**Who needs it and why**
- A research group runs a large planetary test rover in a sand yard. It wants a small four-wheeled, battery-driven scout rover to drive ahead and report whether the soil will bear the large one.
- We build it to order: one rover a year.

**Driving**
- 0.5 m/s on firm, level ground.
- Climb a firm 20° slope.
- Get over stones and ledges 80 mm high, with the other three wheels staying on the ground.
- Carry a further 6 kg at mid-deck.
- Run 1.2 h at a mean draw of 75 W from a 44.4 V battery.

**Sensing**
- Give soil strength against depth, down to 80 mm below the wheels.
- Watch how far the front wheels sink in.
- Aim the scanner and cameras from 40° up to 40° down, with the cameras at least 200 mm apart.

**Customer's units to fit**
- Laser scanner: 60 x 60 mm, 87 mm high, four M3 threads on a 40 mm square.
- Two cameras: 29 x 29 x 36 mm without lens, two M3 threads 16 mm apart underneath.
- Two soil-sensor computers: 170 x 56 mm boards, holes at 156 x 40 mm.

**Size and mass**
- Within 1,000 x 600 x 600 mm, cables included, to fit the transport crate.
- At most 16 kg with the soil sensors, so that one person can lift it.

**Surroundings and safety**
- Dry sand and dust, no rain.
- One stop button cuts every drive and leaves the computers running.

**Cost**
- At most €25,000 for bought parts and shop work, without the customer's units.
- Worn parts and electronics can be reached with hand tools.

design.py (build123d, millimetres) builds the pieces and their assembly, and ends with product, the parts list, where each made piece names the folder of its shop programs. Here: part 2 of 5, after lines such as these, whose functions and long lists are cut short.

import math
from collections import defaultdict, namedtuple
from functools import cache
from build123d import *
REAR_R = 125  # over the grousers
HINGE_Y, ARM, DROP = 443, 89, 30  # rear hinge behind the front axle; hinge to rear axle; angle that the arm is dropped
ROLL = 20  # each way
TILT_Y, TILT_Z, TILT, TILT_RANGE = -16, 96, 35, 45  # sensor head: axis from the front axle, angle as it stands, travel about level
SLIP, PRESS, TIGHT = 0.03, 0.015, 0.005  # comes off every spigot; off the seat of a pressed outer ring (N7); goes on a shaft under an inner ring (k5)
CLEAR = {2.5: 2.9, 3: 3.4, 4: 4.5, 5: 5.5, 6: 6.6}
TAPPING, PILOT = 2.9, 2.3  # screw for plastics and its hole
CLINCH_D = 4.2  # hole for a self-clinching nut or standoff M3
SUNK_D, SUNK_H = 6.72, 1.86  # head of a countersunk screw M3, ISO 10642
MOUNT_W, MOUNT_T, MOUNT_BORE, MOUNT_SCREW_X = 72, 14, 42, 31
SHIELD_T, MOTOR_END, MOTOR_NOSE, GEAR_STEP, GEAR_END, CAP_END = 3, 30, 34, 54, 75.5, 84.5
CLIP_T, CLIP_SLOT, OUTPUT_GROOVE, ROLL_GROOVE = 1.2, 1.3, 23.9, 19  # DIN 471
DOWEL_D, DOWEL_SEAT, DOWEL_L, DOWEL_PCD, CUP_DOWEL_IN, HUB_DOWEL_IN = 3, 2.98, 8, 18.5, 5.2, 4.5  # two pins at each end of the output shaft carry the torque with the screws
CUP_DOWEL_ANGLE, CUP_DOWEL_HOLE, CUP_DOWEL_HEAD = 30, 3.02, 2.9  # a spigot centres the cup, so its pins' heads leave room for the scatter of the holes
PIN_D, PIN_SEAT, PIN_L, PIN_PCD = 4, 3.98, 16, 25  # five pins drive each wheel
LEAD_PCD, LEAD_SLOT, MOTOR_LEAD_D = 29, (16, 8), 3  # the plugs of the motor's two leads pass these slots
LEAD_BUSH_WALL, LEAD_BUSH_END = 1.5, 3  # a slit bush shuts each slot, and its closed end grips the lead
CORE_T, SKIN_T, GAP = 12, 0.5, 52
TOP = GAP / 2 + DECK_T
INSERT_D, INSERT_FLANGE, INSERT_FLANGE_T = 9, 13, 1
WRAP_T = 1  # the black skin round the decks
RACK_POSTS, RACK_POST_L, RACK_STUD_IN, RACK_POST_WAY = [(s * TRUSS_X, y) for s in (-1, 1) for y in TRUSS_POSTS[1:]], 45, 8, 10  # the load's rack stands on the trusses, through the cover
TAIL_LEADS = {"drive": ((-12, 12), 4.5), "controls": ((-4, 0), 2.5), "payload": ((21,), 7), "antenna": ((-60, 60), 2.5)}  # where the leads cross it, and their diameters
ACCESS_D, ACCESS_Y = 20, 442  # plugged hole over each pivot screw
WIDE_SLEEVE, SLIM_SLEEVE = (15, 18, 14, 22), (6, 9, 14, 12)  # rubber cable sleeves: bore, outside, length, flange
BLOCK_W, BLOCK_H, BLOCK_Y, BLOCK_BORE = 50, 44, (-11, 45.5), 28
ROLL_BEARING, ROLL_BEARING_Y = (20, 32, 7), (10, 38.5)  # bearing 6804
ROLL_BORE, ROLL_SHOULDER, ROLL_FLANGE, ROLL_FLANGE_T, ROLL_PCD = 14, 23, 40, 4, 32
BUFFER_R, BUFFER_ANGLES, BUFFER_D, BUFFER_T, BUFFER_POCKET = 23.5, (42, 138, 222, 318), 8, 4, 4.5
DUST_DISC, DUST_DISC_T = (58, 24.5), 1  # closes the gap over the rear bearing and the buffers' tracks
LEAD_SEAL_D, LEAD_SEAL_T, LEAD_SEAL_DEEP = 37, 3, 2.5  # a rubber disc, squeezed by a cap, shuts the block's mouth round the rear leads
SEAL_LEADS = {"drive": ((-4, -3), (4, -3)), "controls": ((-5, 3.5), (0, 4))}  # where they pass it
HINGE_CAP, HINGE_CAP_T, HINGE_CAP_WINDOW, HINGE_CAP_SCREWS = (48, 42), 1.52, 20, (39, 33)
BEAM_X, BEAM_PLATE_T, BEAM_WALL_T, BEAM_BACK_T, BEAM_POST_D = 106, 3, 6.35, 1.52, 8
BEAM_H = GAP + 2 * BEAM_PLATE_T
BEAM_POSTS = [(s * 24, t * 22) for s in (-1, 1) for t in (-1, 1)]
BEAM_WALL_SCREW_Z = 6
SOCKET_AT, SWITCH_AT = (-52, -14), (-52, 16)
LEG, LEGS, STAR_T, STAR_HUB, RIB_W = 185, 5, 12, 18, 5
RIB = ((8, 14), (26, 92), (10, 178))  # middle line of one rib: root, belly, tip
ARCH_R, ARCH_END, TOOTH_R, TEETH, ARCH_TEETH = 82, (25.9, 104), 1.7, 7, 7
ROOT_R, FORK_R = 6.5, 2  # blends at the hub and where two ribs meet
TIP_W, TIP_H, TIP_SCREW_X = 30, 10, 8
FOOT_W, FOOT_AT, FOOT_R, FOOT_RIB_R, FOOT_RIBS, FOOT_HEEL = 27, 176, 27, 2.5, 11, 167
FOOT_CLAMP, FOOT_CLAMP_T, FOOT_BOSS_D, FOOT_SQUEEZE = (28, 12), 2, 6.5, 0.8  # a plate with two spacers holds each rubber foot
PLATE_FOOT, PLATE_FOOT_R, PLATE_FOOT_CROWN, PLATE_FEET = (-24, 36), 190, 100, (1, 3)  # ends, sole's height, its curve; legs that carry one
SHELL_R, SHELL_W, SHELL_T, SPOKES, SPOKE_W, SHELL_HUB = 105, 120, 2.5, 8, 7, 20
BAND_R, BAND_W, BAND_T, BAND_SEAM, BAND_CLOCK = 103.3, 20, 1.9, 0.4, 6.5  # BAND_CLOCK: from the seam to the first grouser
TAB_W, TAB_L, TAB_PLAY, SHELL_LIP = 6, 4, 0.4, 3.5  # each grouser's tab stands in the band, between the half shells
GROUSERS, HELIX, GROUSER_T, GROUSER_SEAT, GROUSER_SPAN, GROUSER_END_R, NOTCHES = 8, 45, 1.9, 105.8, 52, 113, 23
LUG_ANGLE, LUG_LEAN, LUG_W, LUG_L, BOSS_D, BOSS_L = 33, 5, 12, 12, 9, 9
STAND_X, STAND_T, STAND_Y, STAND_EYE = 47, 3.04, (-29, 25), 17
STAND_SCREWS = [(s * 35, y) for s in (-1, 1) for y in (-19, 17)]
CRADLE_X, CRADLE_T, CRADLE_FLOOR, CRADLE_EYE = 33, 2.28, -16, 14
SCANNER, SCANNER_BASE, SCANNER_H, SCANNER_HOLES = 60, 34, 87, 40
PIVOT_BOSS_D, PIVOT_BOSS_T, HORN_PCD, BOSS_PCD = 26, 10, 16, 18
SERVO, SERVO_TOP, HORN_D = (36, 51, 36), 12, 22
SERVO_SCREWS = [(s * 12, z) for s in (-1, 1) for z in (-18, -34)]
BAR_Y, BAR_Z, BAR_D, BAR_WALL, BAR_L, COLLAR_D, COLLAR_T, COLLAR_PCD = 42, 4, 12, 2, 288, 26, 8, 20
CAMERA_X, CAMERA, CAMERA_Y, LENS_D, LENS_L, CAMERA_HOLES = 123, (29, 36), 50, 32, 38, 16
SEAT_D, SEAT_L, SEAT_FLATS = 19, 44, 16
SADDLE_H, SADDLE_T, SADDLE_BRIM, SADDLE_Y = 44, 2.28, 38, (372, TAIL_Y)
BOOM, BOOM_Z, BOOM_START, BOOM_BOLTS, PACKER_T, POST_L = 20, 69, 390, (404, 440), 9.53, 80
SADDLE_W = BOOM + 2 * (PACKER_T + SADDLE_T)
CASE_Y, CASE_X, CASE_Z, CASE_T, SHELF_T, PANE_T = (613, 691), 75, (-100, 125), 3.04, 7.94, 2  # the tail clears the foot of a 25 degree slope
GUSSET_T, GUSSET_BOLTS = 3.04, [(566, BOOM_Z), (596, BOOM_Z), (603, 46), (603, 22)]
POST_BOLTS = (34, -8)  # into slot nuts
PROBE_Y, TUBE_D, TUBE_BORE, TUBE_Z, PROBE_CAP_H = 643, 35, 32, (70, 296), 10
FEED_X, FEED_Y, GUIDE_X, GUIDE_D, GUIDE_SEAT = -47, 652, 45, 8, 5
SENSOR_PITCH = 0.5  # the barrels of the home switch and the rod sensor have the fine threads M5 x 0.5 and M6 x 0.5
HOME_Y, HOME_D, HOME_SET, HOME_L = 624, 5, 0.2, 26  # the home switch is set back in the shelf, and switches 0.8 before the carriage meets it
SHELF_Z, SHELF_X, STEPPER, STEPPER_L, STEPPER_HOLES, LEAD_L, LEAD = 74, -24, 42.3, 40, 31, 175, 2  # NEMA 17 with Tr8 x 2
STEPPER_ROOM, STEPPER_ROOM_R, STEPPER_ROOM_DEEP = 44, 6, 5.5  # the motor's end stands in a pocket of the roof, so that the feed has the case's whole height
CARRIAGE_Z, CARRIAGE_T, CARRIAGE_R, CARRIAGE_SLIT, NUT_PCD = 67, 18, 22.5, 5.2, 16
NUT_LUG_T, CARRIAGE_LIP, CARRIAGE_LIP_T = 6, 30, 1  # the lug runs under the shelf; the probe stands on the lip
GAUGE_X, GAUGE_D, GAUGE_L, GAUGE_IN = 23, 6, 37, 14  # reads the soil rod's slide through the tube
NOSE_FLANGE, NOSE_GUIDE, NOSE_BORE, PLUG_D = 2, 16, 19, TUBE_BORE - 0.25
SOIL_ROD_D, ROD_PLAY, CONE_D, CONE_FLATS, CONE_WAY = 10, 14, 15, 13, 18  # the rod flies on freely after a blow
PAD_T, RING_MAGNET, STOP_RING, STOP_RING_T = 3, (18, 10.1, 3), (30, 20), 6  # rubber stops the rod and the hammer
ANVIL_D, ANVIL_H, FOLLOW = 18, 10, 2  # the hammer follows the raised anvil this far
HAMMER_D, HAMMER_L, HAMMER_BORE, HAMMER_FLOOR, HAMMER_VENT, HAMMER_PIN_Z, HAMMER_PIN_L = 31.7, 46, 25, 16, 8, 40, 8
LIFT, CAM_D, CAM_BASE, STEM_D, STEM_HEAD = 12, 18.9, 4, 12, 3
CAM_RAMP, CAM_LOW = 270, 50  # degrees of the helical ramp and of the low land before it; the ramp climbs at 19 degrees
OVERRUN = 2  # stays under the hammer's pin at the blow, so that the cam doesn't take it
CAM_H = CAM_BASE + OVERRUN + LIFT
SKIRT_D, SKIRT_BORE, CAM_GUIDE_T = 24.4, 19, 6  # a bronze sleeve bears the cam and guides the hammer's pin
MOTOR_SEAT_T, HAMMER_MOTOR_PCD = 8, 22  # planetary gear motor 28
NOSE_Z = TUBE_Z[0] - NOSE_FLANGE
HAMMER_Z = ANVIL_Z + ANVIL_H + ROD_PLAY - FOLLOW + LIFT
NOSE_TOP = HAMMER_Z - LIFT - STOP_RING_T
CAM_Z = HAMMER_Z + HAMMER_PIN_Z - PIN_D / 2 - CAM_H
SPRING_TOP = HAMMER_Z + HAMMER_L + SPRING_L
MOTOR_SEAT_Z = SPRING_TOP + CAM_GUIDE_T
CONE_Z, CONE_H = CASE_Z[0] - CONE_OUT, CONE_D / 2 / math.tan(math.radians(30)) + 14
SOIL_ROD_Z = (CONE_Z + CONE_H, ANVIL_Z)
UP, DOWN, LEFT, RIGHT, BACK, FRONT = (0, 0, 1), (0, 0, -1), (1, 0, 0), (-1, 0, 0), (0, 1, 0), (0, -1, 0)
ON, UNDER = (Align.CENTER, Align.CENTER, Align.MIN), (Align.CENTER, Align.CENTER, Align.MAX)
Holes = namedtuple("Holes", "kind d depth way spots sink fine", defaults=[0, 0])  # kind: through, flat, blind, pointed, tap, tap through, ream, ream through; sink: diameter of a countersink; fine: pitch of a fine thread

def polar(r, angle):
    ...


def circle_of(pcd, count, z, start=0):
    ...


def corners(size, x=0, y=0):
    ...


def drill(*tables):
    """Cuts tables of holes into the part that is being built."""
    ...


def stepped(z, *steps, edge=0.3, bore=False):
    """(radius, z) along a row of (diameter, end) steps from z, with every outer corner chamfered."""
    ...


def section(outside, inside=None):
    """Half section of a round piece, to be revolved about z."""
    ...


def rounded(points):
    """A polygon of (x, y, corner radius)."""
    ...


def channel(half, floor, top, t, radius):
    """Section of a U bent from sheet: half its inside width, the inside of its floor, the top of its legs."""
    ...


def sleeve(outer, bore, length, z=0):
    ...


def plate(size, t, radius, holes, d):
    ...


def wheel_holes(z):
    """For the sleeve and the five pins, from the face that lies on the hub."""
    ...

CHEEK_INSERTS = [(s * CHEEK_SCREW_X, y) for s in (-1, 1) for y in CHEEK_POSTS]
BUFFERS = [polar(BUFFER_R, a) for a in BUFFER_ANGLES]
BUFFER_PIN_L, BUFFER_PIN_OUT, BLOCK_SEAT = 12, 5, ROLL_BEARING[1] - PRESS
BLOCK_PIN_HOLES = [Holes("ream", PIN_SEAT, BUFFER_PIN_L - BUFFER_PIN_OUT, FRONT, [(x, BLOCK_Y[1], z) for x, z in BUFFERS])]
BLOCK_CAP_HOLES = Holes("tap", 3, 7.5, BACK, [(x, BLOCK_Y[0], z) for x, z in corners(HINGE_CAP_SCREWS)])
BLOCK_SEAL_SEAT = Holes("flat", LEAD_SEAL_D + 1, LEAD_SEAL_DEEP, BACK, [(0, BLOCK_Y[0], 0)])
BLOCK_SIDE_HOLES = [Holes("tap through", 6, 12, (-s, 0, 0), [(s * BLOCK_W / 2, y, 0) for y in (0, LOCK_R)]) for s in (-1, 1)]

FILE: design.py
def make_hinge_block():
    seat, width = BLOCK_SEAT, ROLL_BEARING[2]
    with BuildPart() as block:
        with BuildSketch(Plane.XZ.offset(-BLOCK_Y[1])):
            RectangleRounded(BLOCK_W, BLOCK_H, 3)
        extrude(amount=BLOCK_Y[1] - BLOCK_Y[0])
        drill(Holes("through", BLOCK_BORE, BLOCK_Y[1] - BLOCK_Y[0], BACK, [(0, BLOCK_Y[0], 0)]), Holes("flat", seat, width, FRONT, [(0, BLOCK_Y[1], 0)]),
              Holes("flat", seat, ROLL_BEARING_Y[0] + width - BLOCK_Y[0], BACK, [(0, BLOCK_Y[0], 0)]), BLOCK_SEAL_SEAT)
        mouths = block.edges().filter_by(GeomType.CIRCLE).filter_by(lambda e: abs(e.radius - seat / 2) < 0.01).sort_by(Axis.Y)
        chamfer([mouths[0], mouths[-1]], 0.4)
        drill(*BLOCK_PIN_HOLES, *BLOCK_SIDE_HOLES, BLOCK_CAP_HOLES)
    return block.part


def make_lead_seal():  # a knife slits each hole to the rim, so that the leads go in with their plugs on; the slits shut under the cap and are left out
    with BuildPart() as seal:
        with BuildSketch():
            Circle(LEAD_SEAL_D / 2)
            for lead, spots in SEAL_LEADS.items():
                with Locations(*spots):
                    Circle(TAIL_LEADS[lead][1] / 2, mode=Mode.SUBTRACT)
        extrude(amount=LEAD_SEAL_T)
    return seal.part


def make_hinge_cap():
    with BuildPart() as cap:
        add(plate(HINGE_CAP, HINGE_CAP_T, 3, corners(HINGE_CAP_SCREWS), CLEAR[3]))
        Hole(HINGE_CAP_WINDOW / 2)
    return cap.part


def make_dust_disc():
    with BuildPart() as disc:
        with BuildSketch():
            Circle(DUST_DISC[0] / 2)
            Circle(DUST_DISC[1] / 2, mode=Mode.SUBTRACT)
            with Locations(*BUFFERS):
                Circle(PIN_D / 2 + 0.15, mode=Mode.SUBTRACT)
        extrude(amount=DUST_DISC_T)
    return disc.part


WALL_Y = ARM - MOUNT_W / 2  # inner face of the beam's front wall
ROLL_GROOVE_Z = ROLL_BEARING_Y[0] - CLIP_SLOT
ROLL_SHAFT_OUTSIDE = stepped(ROLL_BEARING_Y[0] - 3.5, (ROLL_BEARING[0] - 0.015, BLOCK_Y[1]), (ROLL_SHOULDER - SLIP, WALL_Y), (ROLL_FLANGE, WALL_Y + ROLL_FLANGE_T), edge=0.4)  # it only rocks, and slides into the inner rings by hand (g6)
ROLL_SHAFT_INSIDE = stepped(ROLL_SHAFT_OUTSIDE[0][1], (ROLL_BORE, ROLL_SHAFT_OUTSIDE[-1][1]), edge=1, bore=True)  # eased for the harness
ROLL_SHAFT_HOLES = [Holes("through", CLEAR[3], ROLL_FLANGE_T, DOWN, circle_of(ROLL_PCD, 6, WALL_Y + ROLL_FLANGE_T, 30))]


def make_roll_shaft():
    with BuildPart() as shaft:
        revolve(section(ROLL_SHAFT_OUTSIDE, ROLL_SHAFT_INSIDE), Axis.Z)
        add(sleeve(ROLL_FLANGE, ROLL_GROOVE, CLIP_SLOT, ROLL_GROOVE_Z), mode=Mode.SUBTRACT)
        drill(*ROLL_SHAFT_HOLES)
    return shaft.part


BEAM_WALL_SCREWS = [(s * (BEAM_X - MOUNT_T / 2), t * BEAM_WALL_SCREW_Z) for s in (-1, 1) for t in (-1, 1)]
BEAM_WALL_HOLES = [Holes("through", CLEAR[4], BEAM_WALL_T, DOWN, [(x, y, BEAM_WALL_T) for x, y in BEAM_WALL_SCREWS]), Holes("tap through", 3, BEAM_WALL_T, DOWN, circle_of(ROLL_PCD, 6, BEAM_WALL_T, 30))]


def make_beam_front_wall():
    """Its outer face is up. It carries both drives' torque to the roll shaft."""
    with BuildPart() as wall:
        with BuildSketch():
            RectangleRounded(2 * BEAM_X, BEAM_H, 2)
            Circle(ROLL_SHOULDER / 2, mode=Mode.SUBTRACT)
        extrude(amount=BEAM_WALL_T)
        with BuildSketch(Plane.XY.offset(BEAM_WALL_T)):  # the buffers run in these, and stop the roll at their ends
            for a in BUFFER_ANGLES:
                SlotArc(CenterArc((0, 0), BUFFER_R, a - ROLL + 0.7, 2 * ROLL - 1.4), BUFFER_D + 0.6)
        extrude(amount=-BUFFER_POCKET, mode=Mode.SUBTRACT)
        drill(*BEAM_WALL_HOLES)
    return wall.part


def make_beam_back_wall():
    return plate((2 * BEAM_X, BEAM_H), BEAM_BACK_T, 2, BEAM_WALL_SCREWS, CLEAR[4])


BEAM_END_SCREWS = corners((2 * BEAM_X - MOUNT_T, 2 * MOUNT_SCREW_X))


def make_beam_floor():
    return plate((2 * BEAM_X, MOUNT_W), BEAM_PLATE_T, 2, BEAM_END_SCREWS + BEAM_POSTS, CLEAR[4])


def make_beam_top():
    with BuildPart() as top:
        add(make_beam_floor())
        for spot, d in ((SOCKET_AT, 12.2), (SWITCH_AT, 6.2)):
            with Locations(spot):
                Hole(d / 2)
    return top.part


BEAM_POST_HOLES = [Holes("tap", 4, 9, UP, [(0, 0, 0)]), Holes("tap", 4, 9, DOWN, [(0, 0, GAP)])]
BEAM_POST_OUTSIDE = stepped(0, (BEAM_POST_D, GAP))


def make_beam_post():
    with BuildPart() as post:
        revolve(section(BEAM_POST_OUTSIDE), Axis.Z)
        drill(*BEAM_POST_HOLES)
    return post.part


BUFFER_OUTSIDE, BUFFER_INSIDE = stepped(0, (BUFFER_D, BUFFER_T), edge=0.2), [(PIN_D / 2 - 0.1, z) for z in (0, BUFFER_T)]


def make_roll_buffer():
    with BuildPart() as buffer:
        revolve(section(BUFFER_OUTSIDE, BUFFER_INSIDE), Axis.Z)
    return buffer.part


# ================================================================ front wheel (a leg points along +y)
TIP_Y = LEG - TIP_H / 2
STAR_HOLES = [*wheel_holes(0), Holes("through", PILOT, STAR_T, UP, [tuple(Vector(s * TIP_SCREW_X, TIP_Y, 0).rotate(Axis.Z, k * 360 / LEGS)) for k in range(LEGS) for s in (-1, 1)])]


@cache
def leg_outline():
    """Two ribs that meet in the tip."""
    ribs = [ThreePointArc(*[(s * x, y) for x, y in RIB]) for s in (-1, 1)]
    with BuildSketch() as leg:
        for rib in ribs:
            SlotArc(rib, RIB_W)
        with Locations((0, TIP_Y)):
            RectangleRounded(TIP_W, TIP_H, 2)
    return leg.sketch


def make_leg_star():
    half, rib = 180 / LEGS, ThreePointArc(*RIB)
    arch = ThreePointArc(ARCH_END, polar(ARCH_R, 90 - half), Vector(-ARCH_END[0], ARCH_END[1]).rotate(Axis.Z, -2 * half))
    teeth = [rib @ u + (rib % u).rotate(Axis.Z, -90) * (RIB_W / 2 - 0.4) for u in (0.6 + 0.048 * k for k in range(TEETH))]
    tread = [arch @ u + (arch % u).rotate(Axis.Z, 90) * (RIB_W / 2 - 0.9) for u in (0.14 + 0.72 * k / (ARCH_TEETH - 1) for k in range(ARCH_TEETH))]
    with BuildSketch() as fifth:
        add(leg_outline())
        SlotArc(arch, RIB_W - 0.5)
        with Locations(*[(s * p.X, p.Y) for p in teeth for s in (-1, 1)], *tread):
            Circle(TOOTH_R)
    with BuildPart() as star:
        with BuildSketch() as side:
            Circle(STAR_HUB)
            with PolarLocations(0, LEGS):
                add(fifth.sketch)
            out = lambda v: math.hypot(v.X, v.Y)
            forks = [corner for wire in side.face().inner_wires() if len(wire.edges()) == 3 for corner in wire.vertices()]
            fillet(forks, FORK_R)
            fillet([v for v in side.vertices() if abs(out(v) - STAR_HUB) < 0.01], ROOT_R)
        extrude(amount=STAR_T)
        drill(*STAR_HOLES)
    return star.part


FOOT_CHEEK = (FOOT_W - STAR_T) / 2


def foot_socket(d=3.2):
    """Cuts the pocket that takes a leg's tip from the side, and the holes for its two screws."""
    extrude(offset(Plane.XY.offset(FOOT_CHEEK) * leg_outline(), 0.15, mode=Mode.PRIVATE), amount=FOOT_W, dir=UP, mode=Mode.SUBTRACT)
    drill(Holes("through", d, FOOT_CHEEK, UP, [(s * TIP_SCREW_X, TIP_Y, 0) for s in (-1, 1)]))


def make_rubber_foot():
    root = FOOT_R - FOOT_RIB_R
    with BuildPart() as foot:
        with BuildSketch():
            with Locations((0, FOOT_AT)):
                Circle(root)
                with PolarLocations(root, FOOT_RIBS, 0, 180 * FOOT_RIBS / (FOOT_RIBS - 1)):
                    Circle(FOOT_RIB_R)
            with Locations((0, FOOT_HEEL)):
                Rectangle(3 * FOOT_R, FOOT_R, align=(Align.CENTER, Align.MAX), mode=Mode.SUBTRACT)
            with Locations((0, FOOT_HEEL)):
                SlotOverall(2 * (TIP_SCREW_X - 0.5), 12, mode=Mode.SUBTRACT)
            with Locations((0, LEG + 7)):  # the tread springs over this window
                SlotOverall(19, 8, mode=Mode.SUBTRACT)
        extrude(amount=FOOT_W)
        foot_socket(FOOT_BOSS_D + 0.1)
    return foot.part


def make_foot_clamp():
    """The screws draw its spacers hard onto the leg, and the plate squeezes the foot's cheek."""
    screws = [(s * TIP_SCREW_X, 0) for s in (-1, 1)]
    with BuildPart() as clamp:
        add(plate(FOOT_CLAMP, FOOT_CLAMP_T, 5, screws, 3.2))
        with Locations(*screws):
            add(sleeve(FOOT_BOSS_D, 3.2, FOOT_CHEEK - FOOT_SQUEEZE, FOOT_CLAMP_T))
    return clamp.part


def make_foot_plate():
    (toe, heel), sole = PLATE_FOOT, lambda x: (x, PLATE_FOOT_R - PLATE_FOOT_CROWN + math.sqrt(PLATE_FOOT_CROWN ** 2 - x ** 2))
    low = LEG - TIP_H - 1.5
    with BuildPart() as foot:
        with BuildSketch() as side:
            with BuildLine():
                ThreePointArc(sole(toe), sole(0), sole(heel))
                Polyline(sole(heel), (heel, sole(heel)[1] - 5), (TIP_W / 2 + 5, low), (toe, low), sole(toe))
            make_face()
            fillet(side.vertices(), 2)
        extrude(amount=FOOT_W)
        foot_socket()
        with Locations((0, low, FOOT_CHEEK)):  # open between the leg's ribs
            Box(2 * RIB[-1][0], RIB_W, FOOT_W, align=ON, mode=Mode.SUBTRACT)
    return foot.part


# ================================================================ rear wheel (centre at the origin, z outward)
def grouser_place(hand):
    """A grouser lies in a plane through the wheel's centre: x outward at its middle, z to the side of its lugs."""
    c, s = polar(1, HELIX)
    return Plane((0, 0, 0), x_dir=LEFT, z_dir=(0, hand * c, -s)).location


def lug_place(side):
    """Under a lug's screw hole, with z pointing away from the wheel's centre."""
    return Rot(0, 0, side * LUG_ANGLE) * Rot(0, 90 - LUG_LEAN, 0) * Pos(0, 0, GROUSER_SEAT)


def lug_on_shell(hand, outer):
    """Longitude and latitude of a grouser's screw in the outer or the inner half shell."""
    spot = sorted(((grouser_place(hand) * lug_place(side)).position for side in (-1, 1)), key=lambda p: p.Z)[outer]
    return math.degrees(math.atan2(spot.Y, spot.X)), abs(math.degrees(math.asin(spot.Z / GROUSER_SEAT)))


def half_shell(outer):
    rim, inner, band = SHELL_W / 2, SHELL_R - SHELL_T, BAND_W / 2 + 0.1
    on = lambda r, z: (math.sqrt(r * r - z * z), z)
    with BuildPart() as shell:
        with BuildSketch(Plane.XZ):
            with BuildLine():
                Polyline(on(inner, band + 6), (BAND_R - 0.1 - SHELL_T, band - 2), (BAND_R - 0.1 - SHELL_T, SHELL_LIP), (BAND_R - 0.1, SHELL_LIP), (BAND_R - 0.1, band), on(SHELL_R, band))
                ThreePointArc(on(SHELL_R, band), on(SHELL_R, rim / 2), on(SHELL_R, rim))
                Polyline(on(SHELL_R, rim), (on(inner, rim - 1)[0], rim), on(inner, rim - 1))
                ThreePointArc(on(inner, rim - 1), on(inner, rim / 2), on(inner, band + 6))
            make_face()
        revolve(axis=Axis.Z)
        with PolarLocations(0, GROUSERS, 180 / GROUSERS), Locations(Rot(0, 90 - lug_on_shell(1, outer)[1], 0) * Pos(0, 0, GROUSER_SEAT)):
            Cylinder(BOSS_D / 2, BOSS_L, align=UNDER)
            Cylinder(PILOT / 2, BOSS_L, align=UNDER, mode=Mode.SUBTRACT)
    return shell.part


def make_inner_shell():
    return half_shell(False)


SHELL_SEAT = SHELL_W / 2 - STAR_T
SHELL_HOLES = wheel_holes(SHELL_SEAT)


def make_outer_shell():
    with BuildPart() as shell:
        with BuildSketch(Plane.XY.offset(SHELL_SEAT)):
            Circle(SHELL_HUB)
            with PolarLocations(SHELL_R / 2, SPOKES):
                Rectangle(SHELL_R, SPOKE_W)
        extrude(amount=STAR_T)
        Sphere(SHELL_R - SHELL_T / 2, rotation=(0, 0, 180 / SPOKES), mode=Mode.INTERSECT)
        add(half_shell(True))
        drill(*SHELL_HOLES)
    return shell.part


BAND_SLOT, BAND_HOLE, BAND_HOLE_ANGLE = (20, 7), 4, 10


def make_shell_band():
    with BuildPart() as band:
        add(sleeve(2 * (BAND_R + BAND_T), 2 * BAND_R, BAND_W, -BAND_W / 2))
        with Locations((BAND_R, 0, 0)):
            Box(10, BAND_SEAM, BAND_W, mode=Mode.SUBTRACT)
        for k in range(GROUSERS):
            with BuildSketch(Plane(Rot(0, 0, BAND_CLOCK + (k + 0.5) * 360 / GROUSERS) * Plane.YZ.offset(BAND_R - 2).location)):
                SlotOverall(*BAND_SLOT)
            extrude(amount=5, mode=Mode.SUBTRACT)
        for s in (-1, 1):  # a cross takes the tab of either helix
            with PolarLocations(BAND_R, GROUSERS, BAND_CLOCK):
                Box(6, TAB_W + 2 * TAB_PLAY, GROUSER_T + TAB_PLAY, rotation=(s * HELIX, 0, 0), mode=Mode.SUBTRACT)
            with PolarLocations(BAND_R, GROUSERS, BAND_CLOCK + 180 / GROUSERS + s * BAND_HOLE_ANGLE):
                Cylinder(BAND_HOLE / 2, 6, rotation=(0, 90, 0), mode=Mode.SUBTRACT)
    return band.part


def make_grouser():
    t, lean = GROUSER_T, math.radians(LUG_LEAN)
    crest = ThreePointArc(polar(GROUSER_END_R, -GROUSER_SPAN), (REAR_R, 0), polar(GROUSER_END_R, GROUSER_SPAN))
    face = lambda r, z: ((r - z * math.sin(lean)) / math.cos(lean), z)  # on a plane that lies r from the centre, square to the screw
    root, tip = GROUSER_SEAT + 2 * t + 1.2, Vector(-math.sin(lean), math.cos(lean)) * LUG_L + Vector(face(GROUSER_SEAT, t / 2))
    bent = rounded([(root + 1, -t / 2, 0), (root + 1, t / 2, 0), (*face(GROUSER_SEAT + t, t / 2), t), (tip.X + t * math.cos(lean), tip.Y + t * math.sin(lean), 0), (tip.X, tip.Y, 0), (*face(GROUSER_SEAT, -t / 2), 2 * t)])
    with BuildPart() as grouser:
        with BuildSketch() as side:
            with BuildLine():
                add(crest)
                Line(crest @ 1, polar(GROUSER_SEAT, GROUSER_SPAN))
                CenterArc((0, 0), GROUSER_SEAT, -GROUSER_SPAN, 2 * GROUSER_SPAN)
                Line(polar(GROUSER_SEAT, -GROUSER_SPAN), crest @ 0)
            make_face()
            fillet(side.vertices().sort_by_distance((0, 0, 0))[-2:], 5)
            with Locations((GROUSER_SEAT, 0)):
                Rectangle(2 * TAB_L, TAB_W)
            with Locations(*[crest @ (0.06 + 0.88 * k / NOTCHES) for k in range(NOTCHES + 1)]):
                Circle(1.3, mode=Mode.SUBTRACT)
            with PolarLocations(root - 5, 2, -LUG_ANGLE, 4 * LUG_ANGLE):  # bend reliefs
                Rectangle(10, LUG_W + 2 * t, mode=Mode.SUBTRACT)
        extrude(amount=t / 2, both=True)
        for s in (-1, 1):
            extrude(Rot(0, 0, s * LUG_ANGLE) * (Plane.XZ * bent), amount=LUG_W / 2, both=True)
            with Locations(lug_place(s)):
                Cylinder(1.6, 3 * t, mode=Mode.SUBTRACT)
        fillet(grouser.edges().filter_by(GeomType.LINE).filter_by(lambda e: abs(e.length - t) < 0.01 and e.center().Z > LUG_L - 1), 4)
    return grouser.part


# ================================================================ sensor head
STAND_FLOOR = TOP - TILT_Z + STAND_T
STAND_BUSH = (5, 7, 5, 11)  # plain bush 5 x 7 x 5, flange 11


def make_sensor_stand():
    """Origin on the tilt axis."""
    (front, rear), knee = STAND_Y, STAND_FLOOR + STAND_T + 3
    with BuildPart() as stand:
        with BuildSketch(Plane.XZ):
            add(channel(STAND_X, STAND_FLOOR, STAND_EYE + 1, STAND_T, STAND_T))
        extrude(amount=SCANNER, both=True)
        with BuildSketch(Plane.YZ):
            add(rounded([(front, STAND_FLOOR - 5, 0), (rear, STAND_FLOOR - 5, 0), (rear, knee, 0), (STAND_EYE, SERVO_SCREWS[0][1], 0), (STAND_EYE, STAND_EYE, STAND_EYE - 1),
                         (-STAND_EYE, STAND_EYE, STAND_EYE - 1), (-STAND_EYE, SERVO_SCREWS[0][1], 0), (front, knee, 0)]))
            add(rounded([(-7, -40, 3), (7, -40, 3), (5, -19, 3), (-5, -19, 3)]), mode=Mode.SUBTRACT)
        extrude(amount=SCANNER, both=True, mode=Mode.INTERSECT)
        with BuildSketch(Plane.XY.offset(STAND_FLOOR)):
            with Locations((0, (front + rear) / 2)):
                RectangleRounded(54, rear - front - 16, 5)
            with Locations(*STAND_SCREWS):
                Circle(CLEAR[4] / 2)
        extrude(amount=-STAND_T, mode=Mode.SUBTRACT)
        with BuildSketch(Plane.YZ):  # the servo's horn drops into this fork
            with Locations((0, STAND_EYE)):
                SlotCenterToCenter(2 * STAND_EYE, HORN_D + 1, rotation=90)
        extrude(amount=-SCANNER, mode=Mode.SUBTRACT)
        drill(*STAND_HOLES)
    return stand.part


STAND_HOLES = [Holes("ream through", STAND_BUSH[1], STAND_T, RIGHT, [(STAND_X + STAND_T, 0, 0)]), Holes("tap through", 3, STAND_T, LEFT, [(-STAND_X - STAND_T, y, z) for y, z in SERVO_SCREWS])]
HORN_SCREWS = [polar(HORN_PCD / 2, a) for a in (45, 135, 225, 315)]
BOSS_SCREWS = [(s * BOSS_PCD / 2, 0) for s in (-1, 1)]
COLLAR_SCREWS = [(BAR_Y, BAR_Z + s * COLLAR_PCD / 2) for s in (-1, 1)]


def make_sensor_cradle():
    half, knee = SCANNER / 2 + 1, CRADLE_FLOOR + CRADLE_T + 1
    with BuildPart() as cradle:
        with BuildSketch(Plane.XZ):
            add(channel(CRADLE_X, CRADLE_FLOOR, SCANNER_BASE, CRADLE_T, CRADLE_T))
        extrude(amount=SCANNER, both=True)
        with BuildSketch(Plane.YZ):
            add(rounded([(-half, CRADLE_FLOOR - 5, 0), (half, CRADLE_FLOOR - 5, 0), (half, knee, 0), (BAR_Y + CRADLE_EYE, BAR_Z - CRADLE_EYE, 12), (BAR_Y + CRADLE_EYE, BAR_Z + CRADLE_EYE + 1, 12),
                         (-CRADLE_EYE + 3, CRADLE_EYE, 12), (-half, knee + 4, 4)]))
            with Locations((BAR_Y, BAR_Z)):
                Circle(BAR_D / 2 + 0.2, mode=Mode.SUBTRACT)
            with Locations(*COLLAR_SCREWS):  # self-clinching nuts M3
                Circle(CLINCH_D / 2, mode=Mode.SUBTRACT)
            with Locations(*HORN_SCREWS, *BOSS_SCREWS):  # each wall lets the driver through to the other's screws
                Circle(CLEAR[3] / 2, mode=Mode.SUBTRACT)
            with Locations((BAR_Y / 2 + 2, BAR_Z - 1)):
                Circle(5.5, mode=Mode.SUBTRACT)
        extrude(amount=SCANNER, both=True, mode=Mode.INTERSECT)
        drill(Holes("through", CLEAR[3], CRADLE_T, DOWN, [(x, y, CRADLE_FLOOR) for x, y in corners((SCANNER_HOLES,) * 2)]))
    return cradle.part


PIVOT_BOSS_OUTSIDE = stepped(0, (PIVOT_BOSS_D, PIVOT_BOSS_T), edge=0.8)
PIVOT_BOSS_HOLES = [Holes("through", CLEAR[3], PIVOT_BOSS_T, DOWN, [(x, y, PIVOT_BOSS_T) for x, y in HORN_SCREWS]), Holes("tap through", 3, PIVOT_BOSS_T, DOWN, [(x, y, PIVOT_BOSS_T) for x, y in BOSS_SCREWS]),
                    Holes("tap through", 4, PIVOT_BOSS_T, DOWN, [(0, 0, PIVOT_BOSS_T)])]


def make_pivot_boss():
    with BuildPart() as boss:
        revolve(section(PIVOT_BOSS_OUTSIDE), Axis.Z)
        drill(*PIVOT_BOSS_HOLES)
    return boss.part


COLLAR_OUTSIDE, COLLAR_INSIDE = stepped(0, (COLLAR_D, COLLAR_T), edge=0.5), stepped(0, (BAR_D + 0.1, COLLAR_T), bore=True)
COLLAR_HOLES = [Holes("through", CLEAR[3], COLLAR_T, DOWN, circle_of(COLLAR_PCD, 2, COLLAR_T, 90)), Holes("tap through", 4, (COLLAR_D - BAR_D) / 2 + 1, RIGHT, [(COLLAR_D / 2, 0, COLLAR_T / 2)])]


def make_bar_collar():
    with BuildPart() as collar:
        revolve(section(COLLAR_OUTSIDE, COLLAR_INSIDE), Axis.Z)
        drill(*COLLAR_HOLES)
    return collar.part

BAR_HOLES = [Holes("through", CLEAR[3], BAR_D, FRONT, [(0, BAR_D / 2, s * CAMERA_X + t * CAMERA_HOLES / 2) for s in (-1, 1) for t in (-1, 1)])]


def make_camera_bar():
    with BuildPart() as bar:
        add(sleeve(BAR_D, BAR_D - 2 * BAR_WALL, BAR_L, -BAR_L / 2))
        drill(*BAR_HOLES)
    return bar.part


SEAT_OUTSIDE, SEAT_INSIDE = stepped(-SEAT_L / 2, (SEAT_D, SEAT_L / 2), edge=0.5), [(BAR_D / 2 + 0.05, -SEAT_L / 2), (BAR_D / 2 + 0.05, SEAT_L / 2)]
SEAT_HOLES = [Holes("through", CLEAR[3], SEAT_FLATS, FRONT, [(0, SEAT_FLATS / 2, s * CAMERA_HOLES / 2) for s in (-1, 1)])]


def make_camera_seat():
    with BuildPart() as seat:
        revolve(section(SEAT_OUTSIDE, SEAT_INSIDE), Axis.Z)
        with Locations(*[(0, s * (SEAT_FLATS / 2 + 2), 0) for s in (-1, 1)]):
            Box(SEAT_D, 4, CAMERA[0] + 1, mode=Mode.SUBTRACT)
        drill(*SEAT_HOLES)
    return seat.part


# ================================================================ penetrometer boom and case
SADDLE_Z = TOP + INSERT_FLANGE_T
SADDLE_HOLES = [Holes("through", CLEAR[4], SADDLE_T, UP, [(x, y, 0) for x, y in CHEEK_INSERTS])]


def make_boom_saddle():
    """A top hat that stands on z = 0."""
    t, x, h = SADDLE_T, SADDLE_W / 2, SADDLE_H
    half = [(SADDLE_BRIM, 0, 0), (SADDLE_BRIM, t, 0), (x, t, t), (x, h, 2 * t)], [(x - t, h - t, t), (x - t, 0, 2 * t)]
    flip = lambda points: [(-a, b, r) for a, b, r in reversed(points)]
    with BuildPart() as saddle:
        with BuildSketch(Plane.XZ.offset(-SADDLE_Y[1])):
            add(rounded(half[0] + flip(half[0]) + flip(half[1]) + half[1]))
        extrude(amount=SADDLE_Y[1] - SADDLE_Y[0])
        with BuildSketch(Plane.YZ):
            with Locations((sum(SADDLE_Y) / 2, 16)):
                SlotOverall(56, 7)
            with Locations(*[(y, BOOM_Z - SADDLE_Z) for y in BOOM_BOLTS]):
                Circle(CLEAR[5] / 2)
        extrude(amount=x + 1, both=True, mode=Mode.SUBTRACT)
        drill(*SADDLE_HOLES)
    return saddle.part


PROFILE_CORE = 4.2
PROFILE_QUARTER = [(BOOM / 2, 3), (8.2, 3), (8.2, 5.5), (6.6, 5.5), (4, 2.9), (4, -2.9), (6.6, -5.5), (8.2, -5.5), (8.2, -3), (BOOM / 2, -3), (BOOM / 2, -BOOM / 2)]  # 20 x 20 profile, slot 6
PROFILE = [tuple(Vector(p).rotate(Axis.Z, -90 * k))[:2] for k in range(4) for p in PROFILE_QUARTER]


def slotted_profile(length, *tables):
    with BuildPart() as bar:
        with BuildSketch():
            Polygon(*PROFILE[::-1], align=None)
            Circle(PROFILE_CORE / 2, mode=Mode.SUBTRACT)
        extrude(amount=length)
        drill(*tables)
    return bar.part


BOOM_L = CASE_Y[0] - BOOM_START
BOOM_HOLES = [Holes("through", CLEAR[5], BOOM, RIGHT, [(BOOM / 2, 0, y - BOOM_START) for y in (*BOOM_BOLTS, GUSSET_BOLTS[0][0], GUSSET_BOLTS[1][0])]), Holes("tap", 5, 10, DOWN, [(0, 0, BOOM_L)])]
POST_Z = BOOM_Z - BOOM / 2 - POST_L
POST_HOLES = [Holes("through", CLEAR[5], BOOM, RIGHT, [(BOOM / 2, 0, z - POST_Z) for y, z in GUSSET_BOLTS[2:]])]
PACKER_HOLES = Holes("through", CLEAR[5], PACKER_T, UP, [(y - sum(BOOM_BOLTS) / 2, 0, 0) for y in BOOM_BOLTS])


def make_boom():
    return slotted_profile(BOOM_L, *BOOM_HOLES)


def make_boom_post():
    return slotted_profile(POST_L, *POST_HOLES)


def make_boom_packer():
    """Covers the profile's whole face, so that the bolts don't bear on the lips of its slot"""
    return plate((BOOM_BOLTS[1] - BOOM_BOLTS[0] + 1.4 * BOOM, BOOM), PACKER_T, 2, PACKER_HOLES.spots, PACKER_HOLES.d)


def make_boom_gusset():
    """Lies flat: x runs to the tail, y is up."""
    front, rear, top, low = GUSSET_BOLTS[0][0] - 10, CASE_Y[0] - 0.5, BOOM_Z + BOOM / 2, GUSSET_BOLTS[-1][1] - 10
    with BuildPart() as gusset:
        with BuildSketch():
            add(rounded([(front, top, 3), (front, top - BOOM, 3), (rear - BOOM, top - BOOM, 8), (rear - BOOM, low, 3), (rear, low, 3), (rear, top, 3)]))
            with Locations(*GUSSET_BOLTS):
                Circle(CLEAR[5] / 2, mode=Mode.SUBTRACT)
        extrude(amount=GUSSET_T)
    return gusset.part


CASE_IN_Y, CASE_IN_X = (CASE_Y[0] + CASE_T, CASE_Y[1] - CASE_T), CASE_X - PANE_T
CASE_LEVELS = (CASE_Z[0] + SHELF_T / 2, CASE_Z[1] - SHELF_T / 2)
CASE_SCREW_X, SHELF_SCREW_X, PANE_SCREW_Y = (-58, 58), (-66, -29), (622, 682)
CASE_SCREWS = [(x, z) for x in CASE_SCREW_X for z in CASE_LEVELS] + [(x, SHELF_Z + SHELF_T / 2) for x in SHELF_SCREW_X]
CASE_MID = (sum(CASE_Y) / 2, sum(CASE_Z) / 2)
TOP_BUSH, ROD_BUSH, GUIDE_BUSH = (35, 39, 26, 47), (10, 12, NOSE_GUIDE + 1, 18), (8, 10, 10, 15)  # plain bushes: bore, outside, length, flange
CASE_CABLE, STRIP_AT, STRIP, STRIP_HOLES = (61, 638), (40, 672), (56, 17, 14), 36  # cable hole in the roof; terminal strip under it


CASE_WALL_HOLES = Holes("through", CLEAR[4], CASE_T, UP, [(x, z - CASE_MID[1], 0) for x, z in CASE_SCREWS])


def make_case_back():
    return plate((2 * CASE_X, CASE_Z[1] - CASE_Z[0]), CASE_T, 2, CASE_WALL_HOLES.spots, CASE_WALL_HOLES.d)


def make_case_front():
    with BuildPart() as front:
        add(make_case_back())
        with Locations(*[(0, z - CASE_MID[1]) for z in (BOOM_Z, *POST_BOLTS)]):
            Hole(CLEAR[5] / 2)
    return front.part


def make_case_pane():
    return plate((CASE_IN_Y[1] - CASE_IN_Y[0] - 0.6, CASE_Z[1] - CASE_Z[0]), PANE_T, 1, [(y - CASE_MID[0], z - CASE_MID[1]) for y in PANE_SCREW_Y for z in CASE_LEVELS], 3.6)


def edge_holes(xs):
    return [Holes("tap", 4, 9, way, [(x, y, SHELF_T / 2) for x in xs]) for way, y in zip((BACK, FRONT), CASE_IN_Y)]


CASE_EDGE_HOLES = edge_holes(CASE_SCREW_X) + [Holes("tap", 3, 7.5, (-s, 0, 0), [(s * CASE_IN_X, y, SHELF_T / 2) for y in PANE_SCREW_Y]) for s in (-1, 1)]
CASE_ROOF_HOLES = [Holes("flat", GUIDE_D + 0.1, GUIDE_SEAT, UP, [(GUIDE_X, PROBE_Y, 0)]), Holes("tap", 3, 5, UP, [(STRIP_AT[0] + s * STRIP_HOLES / 2, STRIP_AT[1], 0) for s in (-1, 1)])]
CASE_CABLE_HOLE = Holes("through", WIDE_SLEEVE[1], SHELF_T, UP, [(*CASE_CABLE, 0)])
CASE_FLOOR_HOLES = [Holes("flat", GUIDE_D + 0.1, GUIDE_SEAT, DOWN, [(GUIDE_X, PROBE_Y, SHELF_T)]), Holes("through", CONE_WAY, SHELF_T, DOWN, [(0, PROBE_Y, SHELF_T)]),
                    Holes("flat", 12, GUIDE_SEAT, DOWN, [(FEED_X, FEED_Y, SHELF_T)])]  # the last takes the lead screw's end, and its nut at the end of the feed


def case_plate(x0, x1, *tables):
    with BuildPart() as shelf:
        with Locations(((x0 + x1) / 2, CASE_MID[0], 0)):
            Box(x1 - x0, CASE_IN_Y[1] - CASE_IN_Y[0], SHELF_T, align=ON)
        drill(*tables)
    return shelf.part


def make_case_roof():
    with BuildPart() as roof:
        add(case_plate(-CASE_IN_X, CASE_IN_X, Holes("through", TOP_BUSH[1], SHELF_T, UP, [(0, PROBE_Y, 0)]), CASE_CABLE_HOLE, *CASE_ROOF_HOLES, *CASE_EDGE_HOLES))
        with BuildSketch():
            with Locations((FEED_X, FEED_Y)):
                RectangleRounded(STEPPER_ROOM, STEPPER_ROOM, STEPPER_ROOM_R)
        extrude(amount=STEPPER_ROOM_DEEP, mode=Mode.SUBTRACT)
    return roof.part


def make_case_floor():
    return case_plate(-CASE_IN_X, CASE_IN_X, *CASE_FLOOR_HOLES, *CASE_EDGE_HOLES)


STEPPER_SCREWS, STEPPER_SEAT, NUT_ROOM = corners((STEPPER_HOLES,) * 2, FEED_X, FEED_Y), 22.1, (24, 5.5)  # the raised lead nut enters the shelf
SHELF_HOLES = [Holes("through", CLEAR[3], SHELF_T, UP, [(x, y, 0) for x, y in STEPPER_SCREWS]), Holes("flat", 6.5, 3.5, UP, [(x, y, 0) for x, y in STEPPER_SCREWS]),
               Holes("tap through", HOME_D, SHELF_T, UP, [(FEED_X, HOME_Y, 0)], fine=SENSOR_PITCH)]
SHELF_EDGE_HOLES = edge_holes(SHELF_SCREW_X)


def make_motor_shelf():
    return case_plate(-CASE_IN_X + 0.5, SHELF_X, Holes("through", STEPPER_SEAT, SHELF_T, UP, [(FEED_X, FEED_Y, 0)]), Holes("flat", *NUT_ROOM, UP, [(FEED_X, FEED_Y, 0)]),
                      *SHELF_HOLES, *SHELF_EDGE_HOLES)


GUIDE_L = CASE_Z[1] - CASE_Z[0] - 2 * (SHELF_T - GUIDE_SEAT) - 0.4


def make_guide_rod():
    with BuildPart() as rod:
        Cylinder(GUIDE_D / 2, GUIDE_L, align=ON)
    return rod.part


# ================================================================ probe (origin on its axis)
FEED_AT, PINCH_Y, PINCH_X, PINCH_END, CARRIAGE_BORE = (FEED_X, FEED_Y - PROBE_Y), 26, 10, 32, TUBE_D + 0.05
NUT_SCREWS = [(FEED_AT[0] + s * NUT_PCD / 2, FEED_AT[1]) for s in (-1, 1)]
CARRIAGE_FACE_HOLES = [Holes("through", 10.4, NUT_LUG_T, DOWN, [(*FEED_AT, NUT_LUG_T)]), Holes("tap through", 3, NUT_LUG_T, DOWN, [(x, y, NUT_LUG_T) for x, y in NUT_SCREWS]),
                       Holes("ream through", GUIDE_BUSH[1], CARRIAGE_T, DOWN, [(GUIDE_X, 0, CARRIAGE_T)]), Holes("tap through", GAUGE_D, CARRIAGE_T, DOWN, [(GAUGE_X, 0, CARRIAGE_T)], fine=SENSOR_PITCH)]
CARRIAGE_PINCH_HOLES = [Holes("through", CLEAR[4], PINCH_X - 1, RIGHT, [(PINCH_X, PINCH_Y, CARRIAGE_T / 2)]), Holes("tap through", 4, PINCH_X, LEFT, [(-PINCH_X - 1, PINCH_Y, CARRIAGE_T / 2)])]


def make_carriage():
    r, x, y = CARRIAGE_R, *FEED_AT
    with BuildPart() as carriage:
        with BuildSketch():
            add(rounded([(x - 13, -r, 4), (r - 10, -r, 8), (r + 4, -9, 6), (GUIDE_X + 9, -9, 8), (GUIDE_X + 9, 9, 8), (r + 3, 9, 6),
                         (PINCH_X, r - 2, 6), (PINCH_X, PINCH_END, 2), (-PINCH_X, PINCH_END, 2), (-PINCH_X, r - 2, 6), (x + 20, r - 2, 6), (x + 12, y + 12, 4), (x - 13, y + 12, 8)]))
            Circle(CARRIAGE_LIP / 2, mode=Mode.SUBTRACT)
            Rectangle(CARRIAGE_SLIT, 2 * PINCH_Y, align=(Align.CENTER, Align.MIN), mode=Mode.SUBTRACT)
        extrude(amount=CARRIAGE_T)
        with Locations((-r, 0, NUT_LUG_T)):
            Box(-2 * x, 4 * r, CARRIAGE_T, align=(Align.MAX, Align.CENTER, Align.MIN), mode=Mode.SUBTRACT)
        with Locations((0, 0, CARRIAGE_T)):
            Cylinder(CARRIAGE_BORE / 2, CARRIAGE_T - CARRIAGE_LIP_T, align=UNDER, mode=Mode.SUBTRACT)
            Cone(CARRIAGE_BORE / 2, CARRIAGE_BORE / 2 + 0.6, 0.6, align=UNDER, mode=Mode.SUBTRACT)
        drill(*CARRIAGE_FACE_HOLES, *CARRIAGE_PINCH_HOLES)
    return carriage.part


CAP_PLUG, TUBE_SINK, PLUG_SINK = 9, 7.5, 4.6  # the countersunk heads lie under the tube's surface, and pass its bush and the carriage
NOSE_SCREW_Z, SEAT_SCREW_Z, CAP_SCREW_Z = TUBE_Z[0] + NOSE_GUIDE / 2, MOTOR_SEAT_Z + MOTOR_SEAT_T / 2, TUBE_Z[1] - CAP_PLUG / 2


def radial_holes(kind, d, depth, across, z, count, sink=0):
    return [Holes(kind, d, depth, (-round(x), -round(y), 0), [(round(x) * across / 2, round(y) * across / 2, z)], sink) for x, y, _ in circle_of(2, count, 0)]


TUBE_HOLES = [*radial_holes("through", CLEAR[3], 3, TUBE_D, NOSE_SCREW_Z, 4, TUBE_SINK), *radial_holes("through", CLEAR[3], 3, TUBE_D, SEAT_SCREW_Z, 4, TUBE_SINK),
              *radial_holes("through", CLEAR[3], 3, TUBE_D, CAP_SCREW_Z, 2)]


def make_probe_tube():
    with BuildPart() as tube:
        add(sleeve(TUBE_D, TUBE_BORE, TUBE_Z[1] - TUBE_Z[0], TUBE_Z[0]))
        drill(*TUBE_HOLES)
    return tube.part


PROBE_NOSE_OUTSIDE = stepped(NOSE_Z, (TUBE_D - 0.2, TUBE_Z[0]), (PLUG_D, NOSE_TOP), edge=0.5)
PROBE_NOSE_BORES = [Holes("flat", NOSE_BORE, NOSE_TOP - NOSE_Z - NOSE_GUIDE, DOWN, [(0, 0, NOSE_TOP)]), Holes("ream through", ROD_BUSH[1], NOSE_GUIDE, DOWN, [(0, 0, NOSE_Z + NOSE_GUIDE)])]
PROBE_NOSE_HOLES = radial_holes("tap through", 3, 10.5, PLUG_D, NOSE_SCREW_Z, 4, PLUG_SINK)


def make_probe_nose():
    with BuildPart() as nose:
        revolve(section(PROBE_NOSE_OUTSIDE), Axis.Z)
        drill(*PROBE_NOSE_BORES, *PROBE_NOSE_HOLES)
    return nose.part


def make_hammer_stop():
    return sleeve(*STOP_RING, STOP_RING_T)


PROBE_CAP_OUTSIDE = stepped(TUBE_Z[1] - CAP_PLUG, (PLUG_D, TUBE_Z[1]), (TUBE_D, TUBE_Z[1] + 2))[:-1] + [(11, TUBE_Z[1] + PROBE_CAP_H)]
PROBE_CAP_INSIDE = [(SLIM_SLEEVE[1] / 2, z) for z in (PROBE_CAP_OUTSIDE[0][1], PROBE_CAP_OUTSIDE[-1][1])]
PROBE_CAP_HOLES = radial_holes("tap", 3, 6, PLUG_D, CAP_SCREW_Z, 2)


def make_probe_cap():
    with BuildPart() as cap:
        revolve(section(PROBE_CAP_OUTSIDE, PROBE_CAP_INSIDE), Axis.Z)
        drill(*PROBE_CAP_HOLES)
    return cap.part


MOTOR_SEAT_TOP = MOTOR_SEAT_Z + MOTOR_SEAT_T
MOTOR_SEAT_OUTSIDE, MOTOR_SEAT_INSIDE = stepped(MOTOR_SEAT_Z, (PLUG_D, MOTOR_SEAT_TOP), edge=0.5), stepped(MOTOR_SEAT_Z, (16.1, MOTOR_SEAT_TOP), bore=True)
HAMMER_MOTOR_SCREWS = circle_of(HAMMER_MOTOR_PCD, 4, MOTOR_SEAT_Z, 45)
MOTOR_SEAT_FACE_HOLES = [Holes("through", CLEAR[3], MOTOR_SEAT_T, UP, HAMMER_MOTOR_SCREWS)]
MOTOR_SEAT_SIDE_HOLES = radial_holes("tap through", 3, 8.5, PLUG_D, SEAT_SCREW_Z, 4, PLUG_SINK)


def make_hammer_motor_seat():
    with BuildPart() as seat:
        revolve(section(MOTOR_SEAT_OUTSIDE, MOTOR_SEAT_INSIDE), Axis.Z)
        drill(*MOTOR_SEAT_FACE_HOLES, *MOTOR_SEAT_SIDE_HOLES)
    return seat.part


STEM_TOP, STEM_SCREW_Z = MOTOR_SEAT_TOP - 4, MOTOR_SEAT_Z - CAM_GUIDE_T / 2
CAM_STEM_OUTSIDE = stepped(CAM_Z - STEM_HEAD, (STEM_D + 4, CAM_Z), (STEM_D - 0.1, STEM_TOP))
CAM_STEM_BORE = Holes("ream", 6.02, 13, DOWN, [(0, 0, STEM_TOP)])
CAM_STEM_HOLES = [Holes("tap through", 3, 4, RIGHT, [(STEM_D / 2, 0, STEM_SCREW_Z)])]


def make_cam_stem():
    with BuildPart() as stem:
        revolve(section(CAM_STEM_OUTSIDE), Axis.Z)
        drill(CAM_STEM_BORE, *CAM_STEM_HOLES)
    return stem.part


PIN_SLOT = (HAMMER_Z + HAMMER_PIN_Z - LIFT - OVERRUN, HAMMER_Z + HAMMER_PIN_Z + 1, PIN_D + 0.2)
CAM_GUIDE_OUTSIDE = stepped(CAM_Z, (SKIRT_D, SPRING_TOP), (PLUG_D, MOTOR_SEAT_Z), edge=0.4)
CAM_GUIDE_INSIDE = [(SKIRT_BORE / 2 + 0.4, CAM_Z), (SKIRT_BORE / 2, CAM_Z + 0.4), (SKIRT_BORE / 2, SPRING_TOP), (0, SPRING_TOP), (0, MOTOR_SEAT_Z)]
CAM_GUIDE_BORE = Holes("through", STEM_D + 1, CAM_GUIDE_T, DOWN, [(0, 0, MOTOR_SEAT_Z)])
CAM_GUIDE_KEYS = Holes("flat", 5.8, 3.5, DOWN, HAMMER_MOTOR_SCREWS)  # the heads of the motor's screws keep it from turning
CAM_GUIDE_ACCESS = Holes("through", 3.5, (PLUG_D - STEM_D) / 2, FRONT, [(0, PLUG_D / 2, STEM_SCREW_Z)])  # to the stem's set screw


def make_cam_guide():
    """The cam runs in its bore and the hammer's pin in its slot, both in grease, so that the motor's shaft takes no side load."""
    with BuildPart() as guide:
        revolve(section(CAM_GUIDE_OUTSIDE, CAM_GUIDE_INSIDE), Axis.Z)
        with BuildSketch(Plane.XZ):
            with Locations((0, sum(PIN_SLOT[:2]) / 2)):
                SlotCenterToCenter(PIN_SLOT[1] - PIN_SLOT[0], PIN_SLOT[2], rotation=90)
        extrude(amount=-SKIRT_D, mode=Mode.SUBTRACT)
        drill(CAM_GUIDE_BORE, CAM_GUIDE_KEYS, CAM_GUIDE_ACCESS)
    return guide.part


CAM_HOLES = [Holes("tap through", 3, (CAM_D - STEM_D) / 2 + 1, FRONT, [(0, CAM_D / 2, CAM_BASE)])]


def make_hammer_cam():
    """A ring with a helical ramp; the hammer's pin climbs it, crosses the top land and drops off at +x."""
    rise, inner, outer = CAM_H - CAM_BASE, STEM_D / 2 - 1, CAM_D / 2 + 1
    with BuildSketch(Plane.XZ.rotated((0, 0, -CAM_LOW))) as cut:
        with Locations((inner, CAM_BASE)):
            Rectangle(outer - inner, CAM_H, align=Align.MIN)
    ramp = Rot(0, 0, -CAM_LOW) * Helix(rise * 360 / CAM_RAMP, rise, inner, (0, 0, CAM_BASE), lefthand=True)
    with BuildPart() as cam:
        add(sleeve(CAM_D, STEM_D, CAM_H))
        revolve(cut.sketch, Axis.Z, CAM_LOW, mode=Mode.SUBTRACT)
        sweep(cut.sketch, ramp, is_frenet=True, mode=Mode.SUBTRACT)
        drill(*CAM_HOLES)
    return cam.part


HAMMER_OUTSIDE = stepped(0, (HAMMER_D, HAMMER_L), edge=0.8)
HAMMER_BORES = [Holes("flat", HAMMER_BORE, HAMMER_L - HAMMER_FLOOR, DOWN, [(0, 0, HAMMER_L)]), Holes("through", HAMMER_VENT, HAMMER_FLOOR, UP, [(0, 0, 0)])]
HAMMER_HOLES = [Holes("ream through", PIN_SEAT, 6, FRONT, [(0, HAMMER_D / 2, HAMMER_PIN_Z)])]


def make_hammer():
    with BuildPart() as hammer:
        revolve(section(HAMMER_OUTSIDE), Axis.Z)
        drill(*HAMMER_BORES, *HAMMER_HOLES)
    return hammer.part


ANVIL_OUTSIDE, ANVIL_HOLES = stepped(0, (ANVIL_D, ANVIL_H), edge=1), [Holes("tap through", 6, ANVIL_H, UP, [(0, 0, 0)])]


def make_anvil():
    with BuildPart() as anvil:
        revolve(section(ANVIL_OUTSIDE), Axis.Z)
        drill(*ANVIL_HOLES)
    return anvil.part


def make_anvil_pad():
    return sleeve(ANVIL_D - 1, SOIL_ROD_D + 0.6, PAD_T)


SOIL_ROD_L = SOIL_ROD_Z[1] - SOIL_ROD_Z[0]
ROD_CLIP_Z, ROD_CLIP_SLOT, ROD_CLIP_GROOVE = NOSE_Z - ROD_PLAY - 1 - SOIL_ROD_Z[0], 1.1, 9.6  # DIN 471 10 x 1
SOIL_ROD_OUTSIDE, SOIL_ROD_HOLES = stepped(0, (SOIL_ROD_D, SOIL_ROD_L)), [Holes("tap", 6, 12, UP, [(0, 0, 0)]), Holes("tap", 6, 12, DOWN, [(0, 0, SOIL_ROD_L)])]
TOMMY_HOLE = Holes("through", 3, SOIL_ROD_D, RIGHT, [(SOIL_ROD_D / 2, 0, 22)])  # a pin in it holds the rod while the cone is changed


def make_soil_rod():
    with BuildPart() as rod:
        revolve(section(SOIL_ROD_OUTSIDE), Axis.Z)
        add(sleeve(2 * SOIL_ROD_D, ROD_CLIP_GROOVE, ROD_CLIP_SLOT, ROD_CLIP_Z), mode=Mode.SUBTRACT)
        drill(*SOIL_ROD_HOLES, TOMMY_HOLE)
    return rod.part


CONE_OUTSIDE = [(0.4, 0.4 / math.tan(math.radians(30))), (CONE_D / 2, CONE_H - 14), (CONE_D / 2, CONE_H - 2.5), (SOIL_ROD_D / 2, CONE_H)]  # 60 degrees
CONE_HOLES, CONE_FLAT_L = [Holes("tap", 6, 10, DOWN, [(0, 0, CONE_H)])], 9


def make_soil_cone():
    with BuildPart() as cone:
        revolve(section(CONE_OUTSIDE), Axis.Z)
        with Locations((0, 0, CONE_H)), GridLocations(CONE_FLATS + 2, 0, 2, 1):  # spanner flats
            Box(2, CONE_D, CONE_FLAT_L, align=UNDER, mode=Mode.SUBTRACT)
        drill(*CONE_HOLES)
    return cone.part


# ================================================================ standard parts
CAP_HEADS = {2.5: (4.5, 2), 3: (5.5, 2.5), 4: (7, 3), 5: (8.5, 4), 6: (10, 5)}  # ISO 4762: head, key
BUTTON_HEADS = {3: (5.7, 1.65, 2), 4: (7.6, 2.2, 2.5), 5: (9.5, 2.75, 3), 6: (10.5, 3.3, 4)}  # ISO 7380: head, height, key


def hexagon(flats, high, z=0, mode=Mode.ADD, turn=0):
    with BuildSketch(Plane.XY.offset(z)) as six:
        RegularPolygon(flats / 2, 6, major_radius=False, rotation=turn)
    extrude(six.sketch, amount=high, mode=mode)


def shank(d, length):
    return [(0.38 * d, -length), (d / 2, 0.12 * d - length), (d / 2, 0)]


def turned(outside, inside=None):
    with BuildPart() as piece:
        revolve(section(outside, inside), Axis.Z)
    return piece.part


def headed(outside, key, depth):
    with BuildPart() as screw:
        revolve(section(outside), Axis.Z)
        hexagon(key, -depth, outside[-1][1], Mode.SUBTRACT)
    return screw.part


def make_cap_screw(d, length):
    head, key = CAP_HEADS[d]
    return headed(shank(d, length) + [(head / 2, 0), (head / 2, 0.9 * d), (0.45 * head, d)], key, 0.55 * d)


def make_button_screw(d, length):
    head, high, key = BUTTON_HEADS[d]
    return headed(shank(d, length) + [(head / 2, 0), (head / 2, 0.15 * high), (0.41 * head, 0.62 * high), (0.62 * key, high)], key, 0.6 * high)


def make_sunk_screw(length):  # ISO 10642 M3
    return headed(shank(3, length)[:2] + [(1.5, -SUNK_H), (SUNK_D / 2, 0)], 2, 1.3)


def make_set_screw(d, length):
    return headed(shank(d, length), d / 2, 0.5 * d)


def make_tapping_screw(length):
    return headed([(0.3, -length), (TAPPING / 2, 2.3 - length), (TAPPING / 2, 0), (2.75, 0), (2.75, 1.4), (1.8, 2.4)], 2.2, 1.3)


def make_shoulder_screw(d, length, thread, reach, head, high):  # ISO 7379
    neck = (0.38 * thread, -0.45 * thread)
    return headed(shank(thread, reach)[:2] + [(thread / 2, neck[1]), neck, (neck[0], 0), (d / 2, 0), (d / 2, length), (head / 2, length), (head / 2, length + high - 0.4), (head / 2 - 0.4, length + high)], d / 2, high / 2)


def make_locating_pin():
    """The head's tip stands on z = 0."""
    return turned(stepped(0, (CUP_DOWEL_HEAD, DOWEL_L - CUP_DOWEL_IN), (DOWEL_D, DOWEL_L), edge=0.1 * DOWEL_D))


def make_pin(d, length):
    return turned(stepped(0, (d, length), edge=0.1 * d))


def make_stud(d, length):
    return turned(shank(d, length))


def make_nut(d, flats, high, collar=0):
    with BuildPart() as nut:
        hexagon(flats, high)
        Cylinder(0.46 * flats, high + collar, align=ON)
        Hole(d / 2)
    return nut.part


def make_standoff(length):
    with BuildPart() as standoff:
        hexagon(5.5, length, turn=30)
        Cylinder(1.5, 6, align=UNDER)
        with Locations((0, 0, length)):
            Hole(1.5, 6)
    return standoff.part


RACK_POST_HOLES = [Holes("tap", 4, 10, UP, [(0, 0, 0)]), Holes("tap", 4, 10, DOWN, [(0, 0, RACK_POST_L)])]


def make_rack_post():
    with BuildPart() as post:
        hexagon(7, RACK_POST_L)
        drill(*RACK_POST_HOLES)
    return post.part


SLOT_NUT = [(2.85, 9.6), (2.85, 8.2), (5.2, 8.2), (5.2, 6.8), (3, 4.6)]  # half its section, from the profile's middle; slot 6


def make_slot_nut():
    with BuildPart() as nut:
        with BuildSketch(Plane.XZ):
            Polygon(*[(-x, z) for x, z in SLOT_NUT], *SLOT_NUT[::-1], align=None)
        extrude(amount=6, both=True)
        Hole(2.5)
    return nut.part


def make_clinch_nut():
    return turned([(CLINCH_D / 2, -0.9), (CLINCH_D / 2, 0), (3.15, 0), (3.15, 1.5)], [(1.5, -0.9), (1.5, 1.5)])


def make_bearing_ring(size, outer):
    bore, outside, width = size
    split = bore + (outside - bore) * 0.32
    return turned(stepped(0, (outside, width)), [(split / 2 + 0.1, 0), (split / 2 + 0.1, width)]) if outer else turned([(split / 2, 0), (split / 2, width)], stepped(0, (bore, width), bore=True))


def make_bush(size, t):
    bore, outside, length, flange = size
    return turned([(outside / 2 - 0.4, t - length), (outside / 2, t - length + 0.7), (outside / 2, 0), (flange / 2, 0), (flange / 2, t)], [(bore / 2 + 0.03, t - length), (bore / 2 + 0.03, t)])


def make_lead_bush():
    (long, wide), wall = LEAD_SLOT, LEAD_BUSH_WALL
    with BuildPart() as bush:
        for grow, length in ((2, 1), (0, -SHIELD_T - 5)):
            with BuildSketch():
                SlotOverall(long + grow, wide + grow, rotation=90)
            extrude(amount=length)
        with BuildSketch(Plane.XY.offset(1 - LEAD_BUSH_END)):
            SlotOverall(long - 2 * wall, wide - 2 * wall, rotation=90)
        extrude(amount=-SHIELD_T - 5, mode=Mode.SUBTRACT)
        Hole(MOTOR_LEAD_D / 2)
    return bush.part


def make_hole_plug():
    r, head, deep = ACCESS_D / 2, ACCESS_D / 2 + 2, 8.7
    with BuildPart() as plug:
        revolve(section([(r - 0.55, -deep), (r + 0.4, -3.8), (r - 0.05, -WRAP_T), (r - 0.05, 0), (head, 0), (head, 1.2), (head - 3, 1.5)], [(r - 1.25, -deep), (r - 1.25, 0), (0, 0), (0, 1.5)]), Axis.Z)
        with Locations((0, 0, -0.8)), PolarLocations(r, 6):  # slots between the fingers
            Box(4, 2, deep, align=UNDER, mode=Mode.SUBTRACT)
    return plug.part
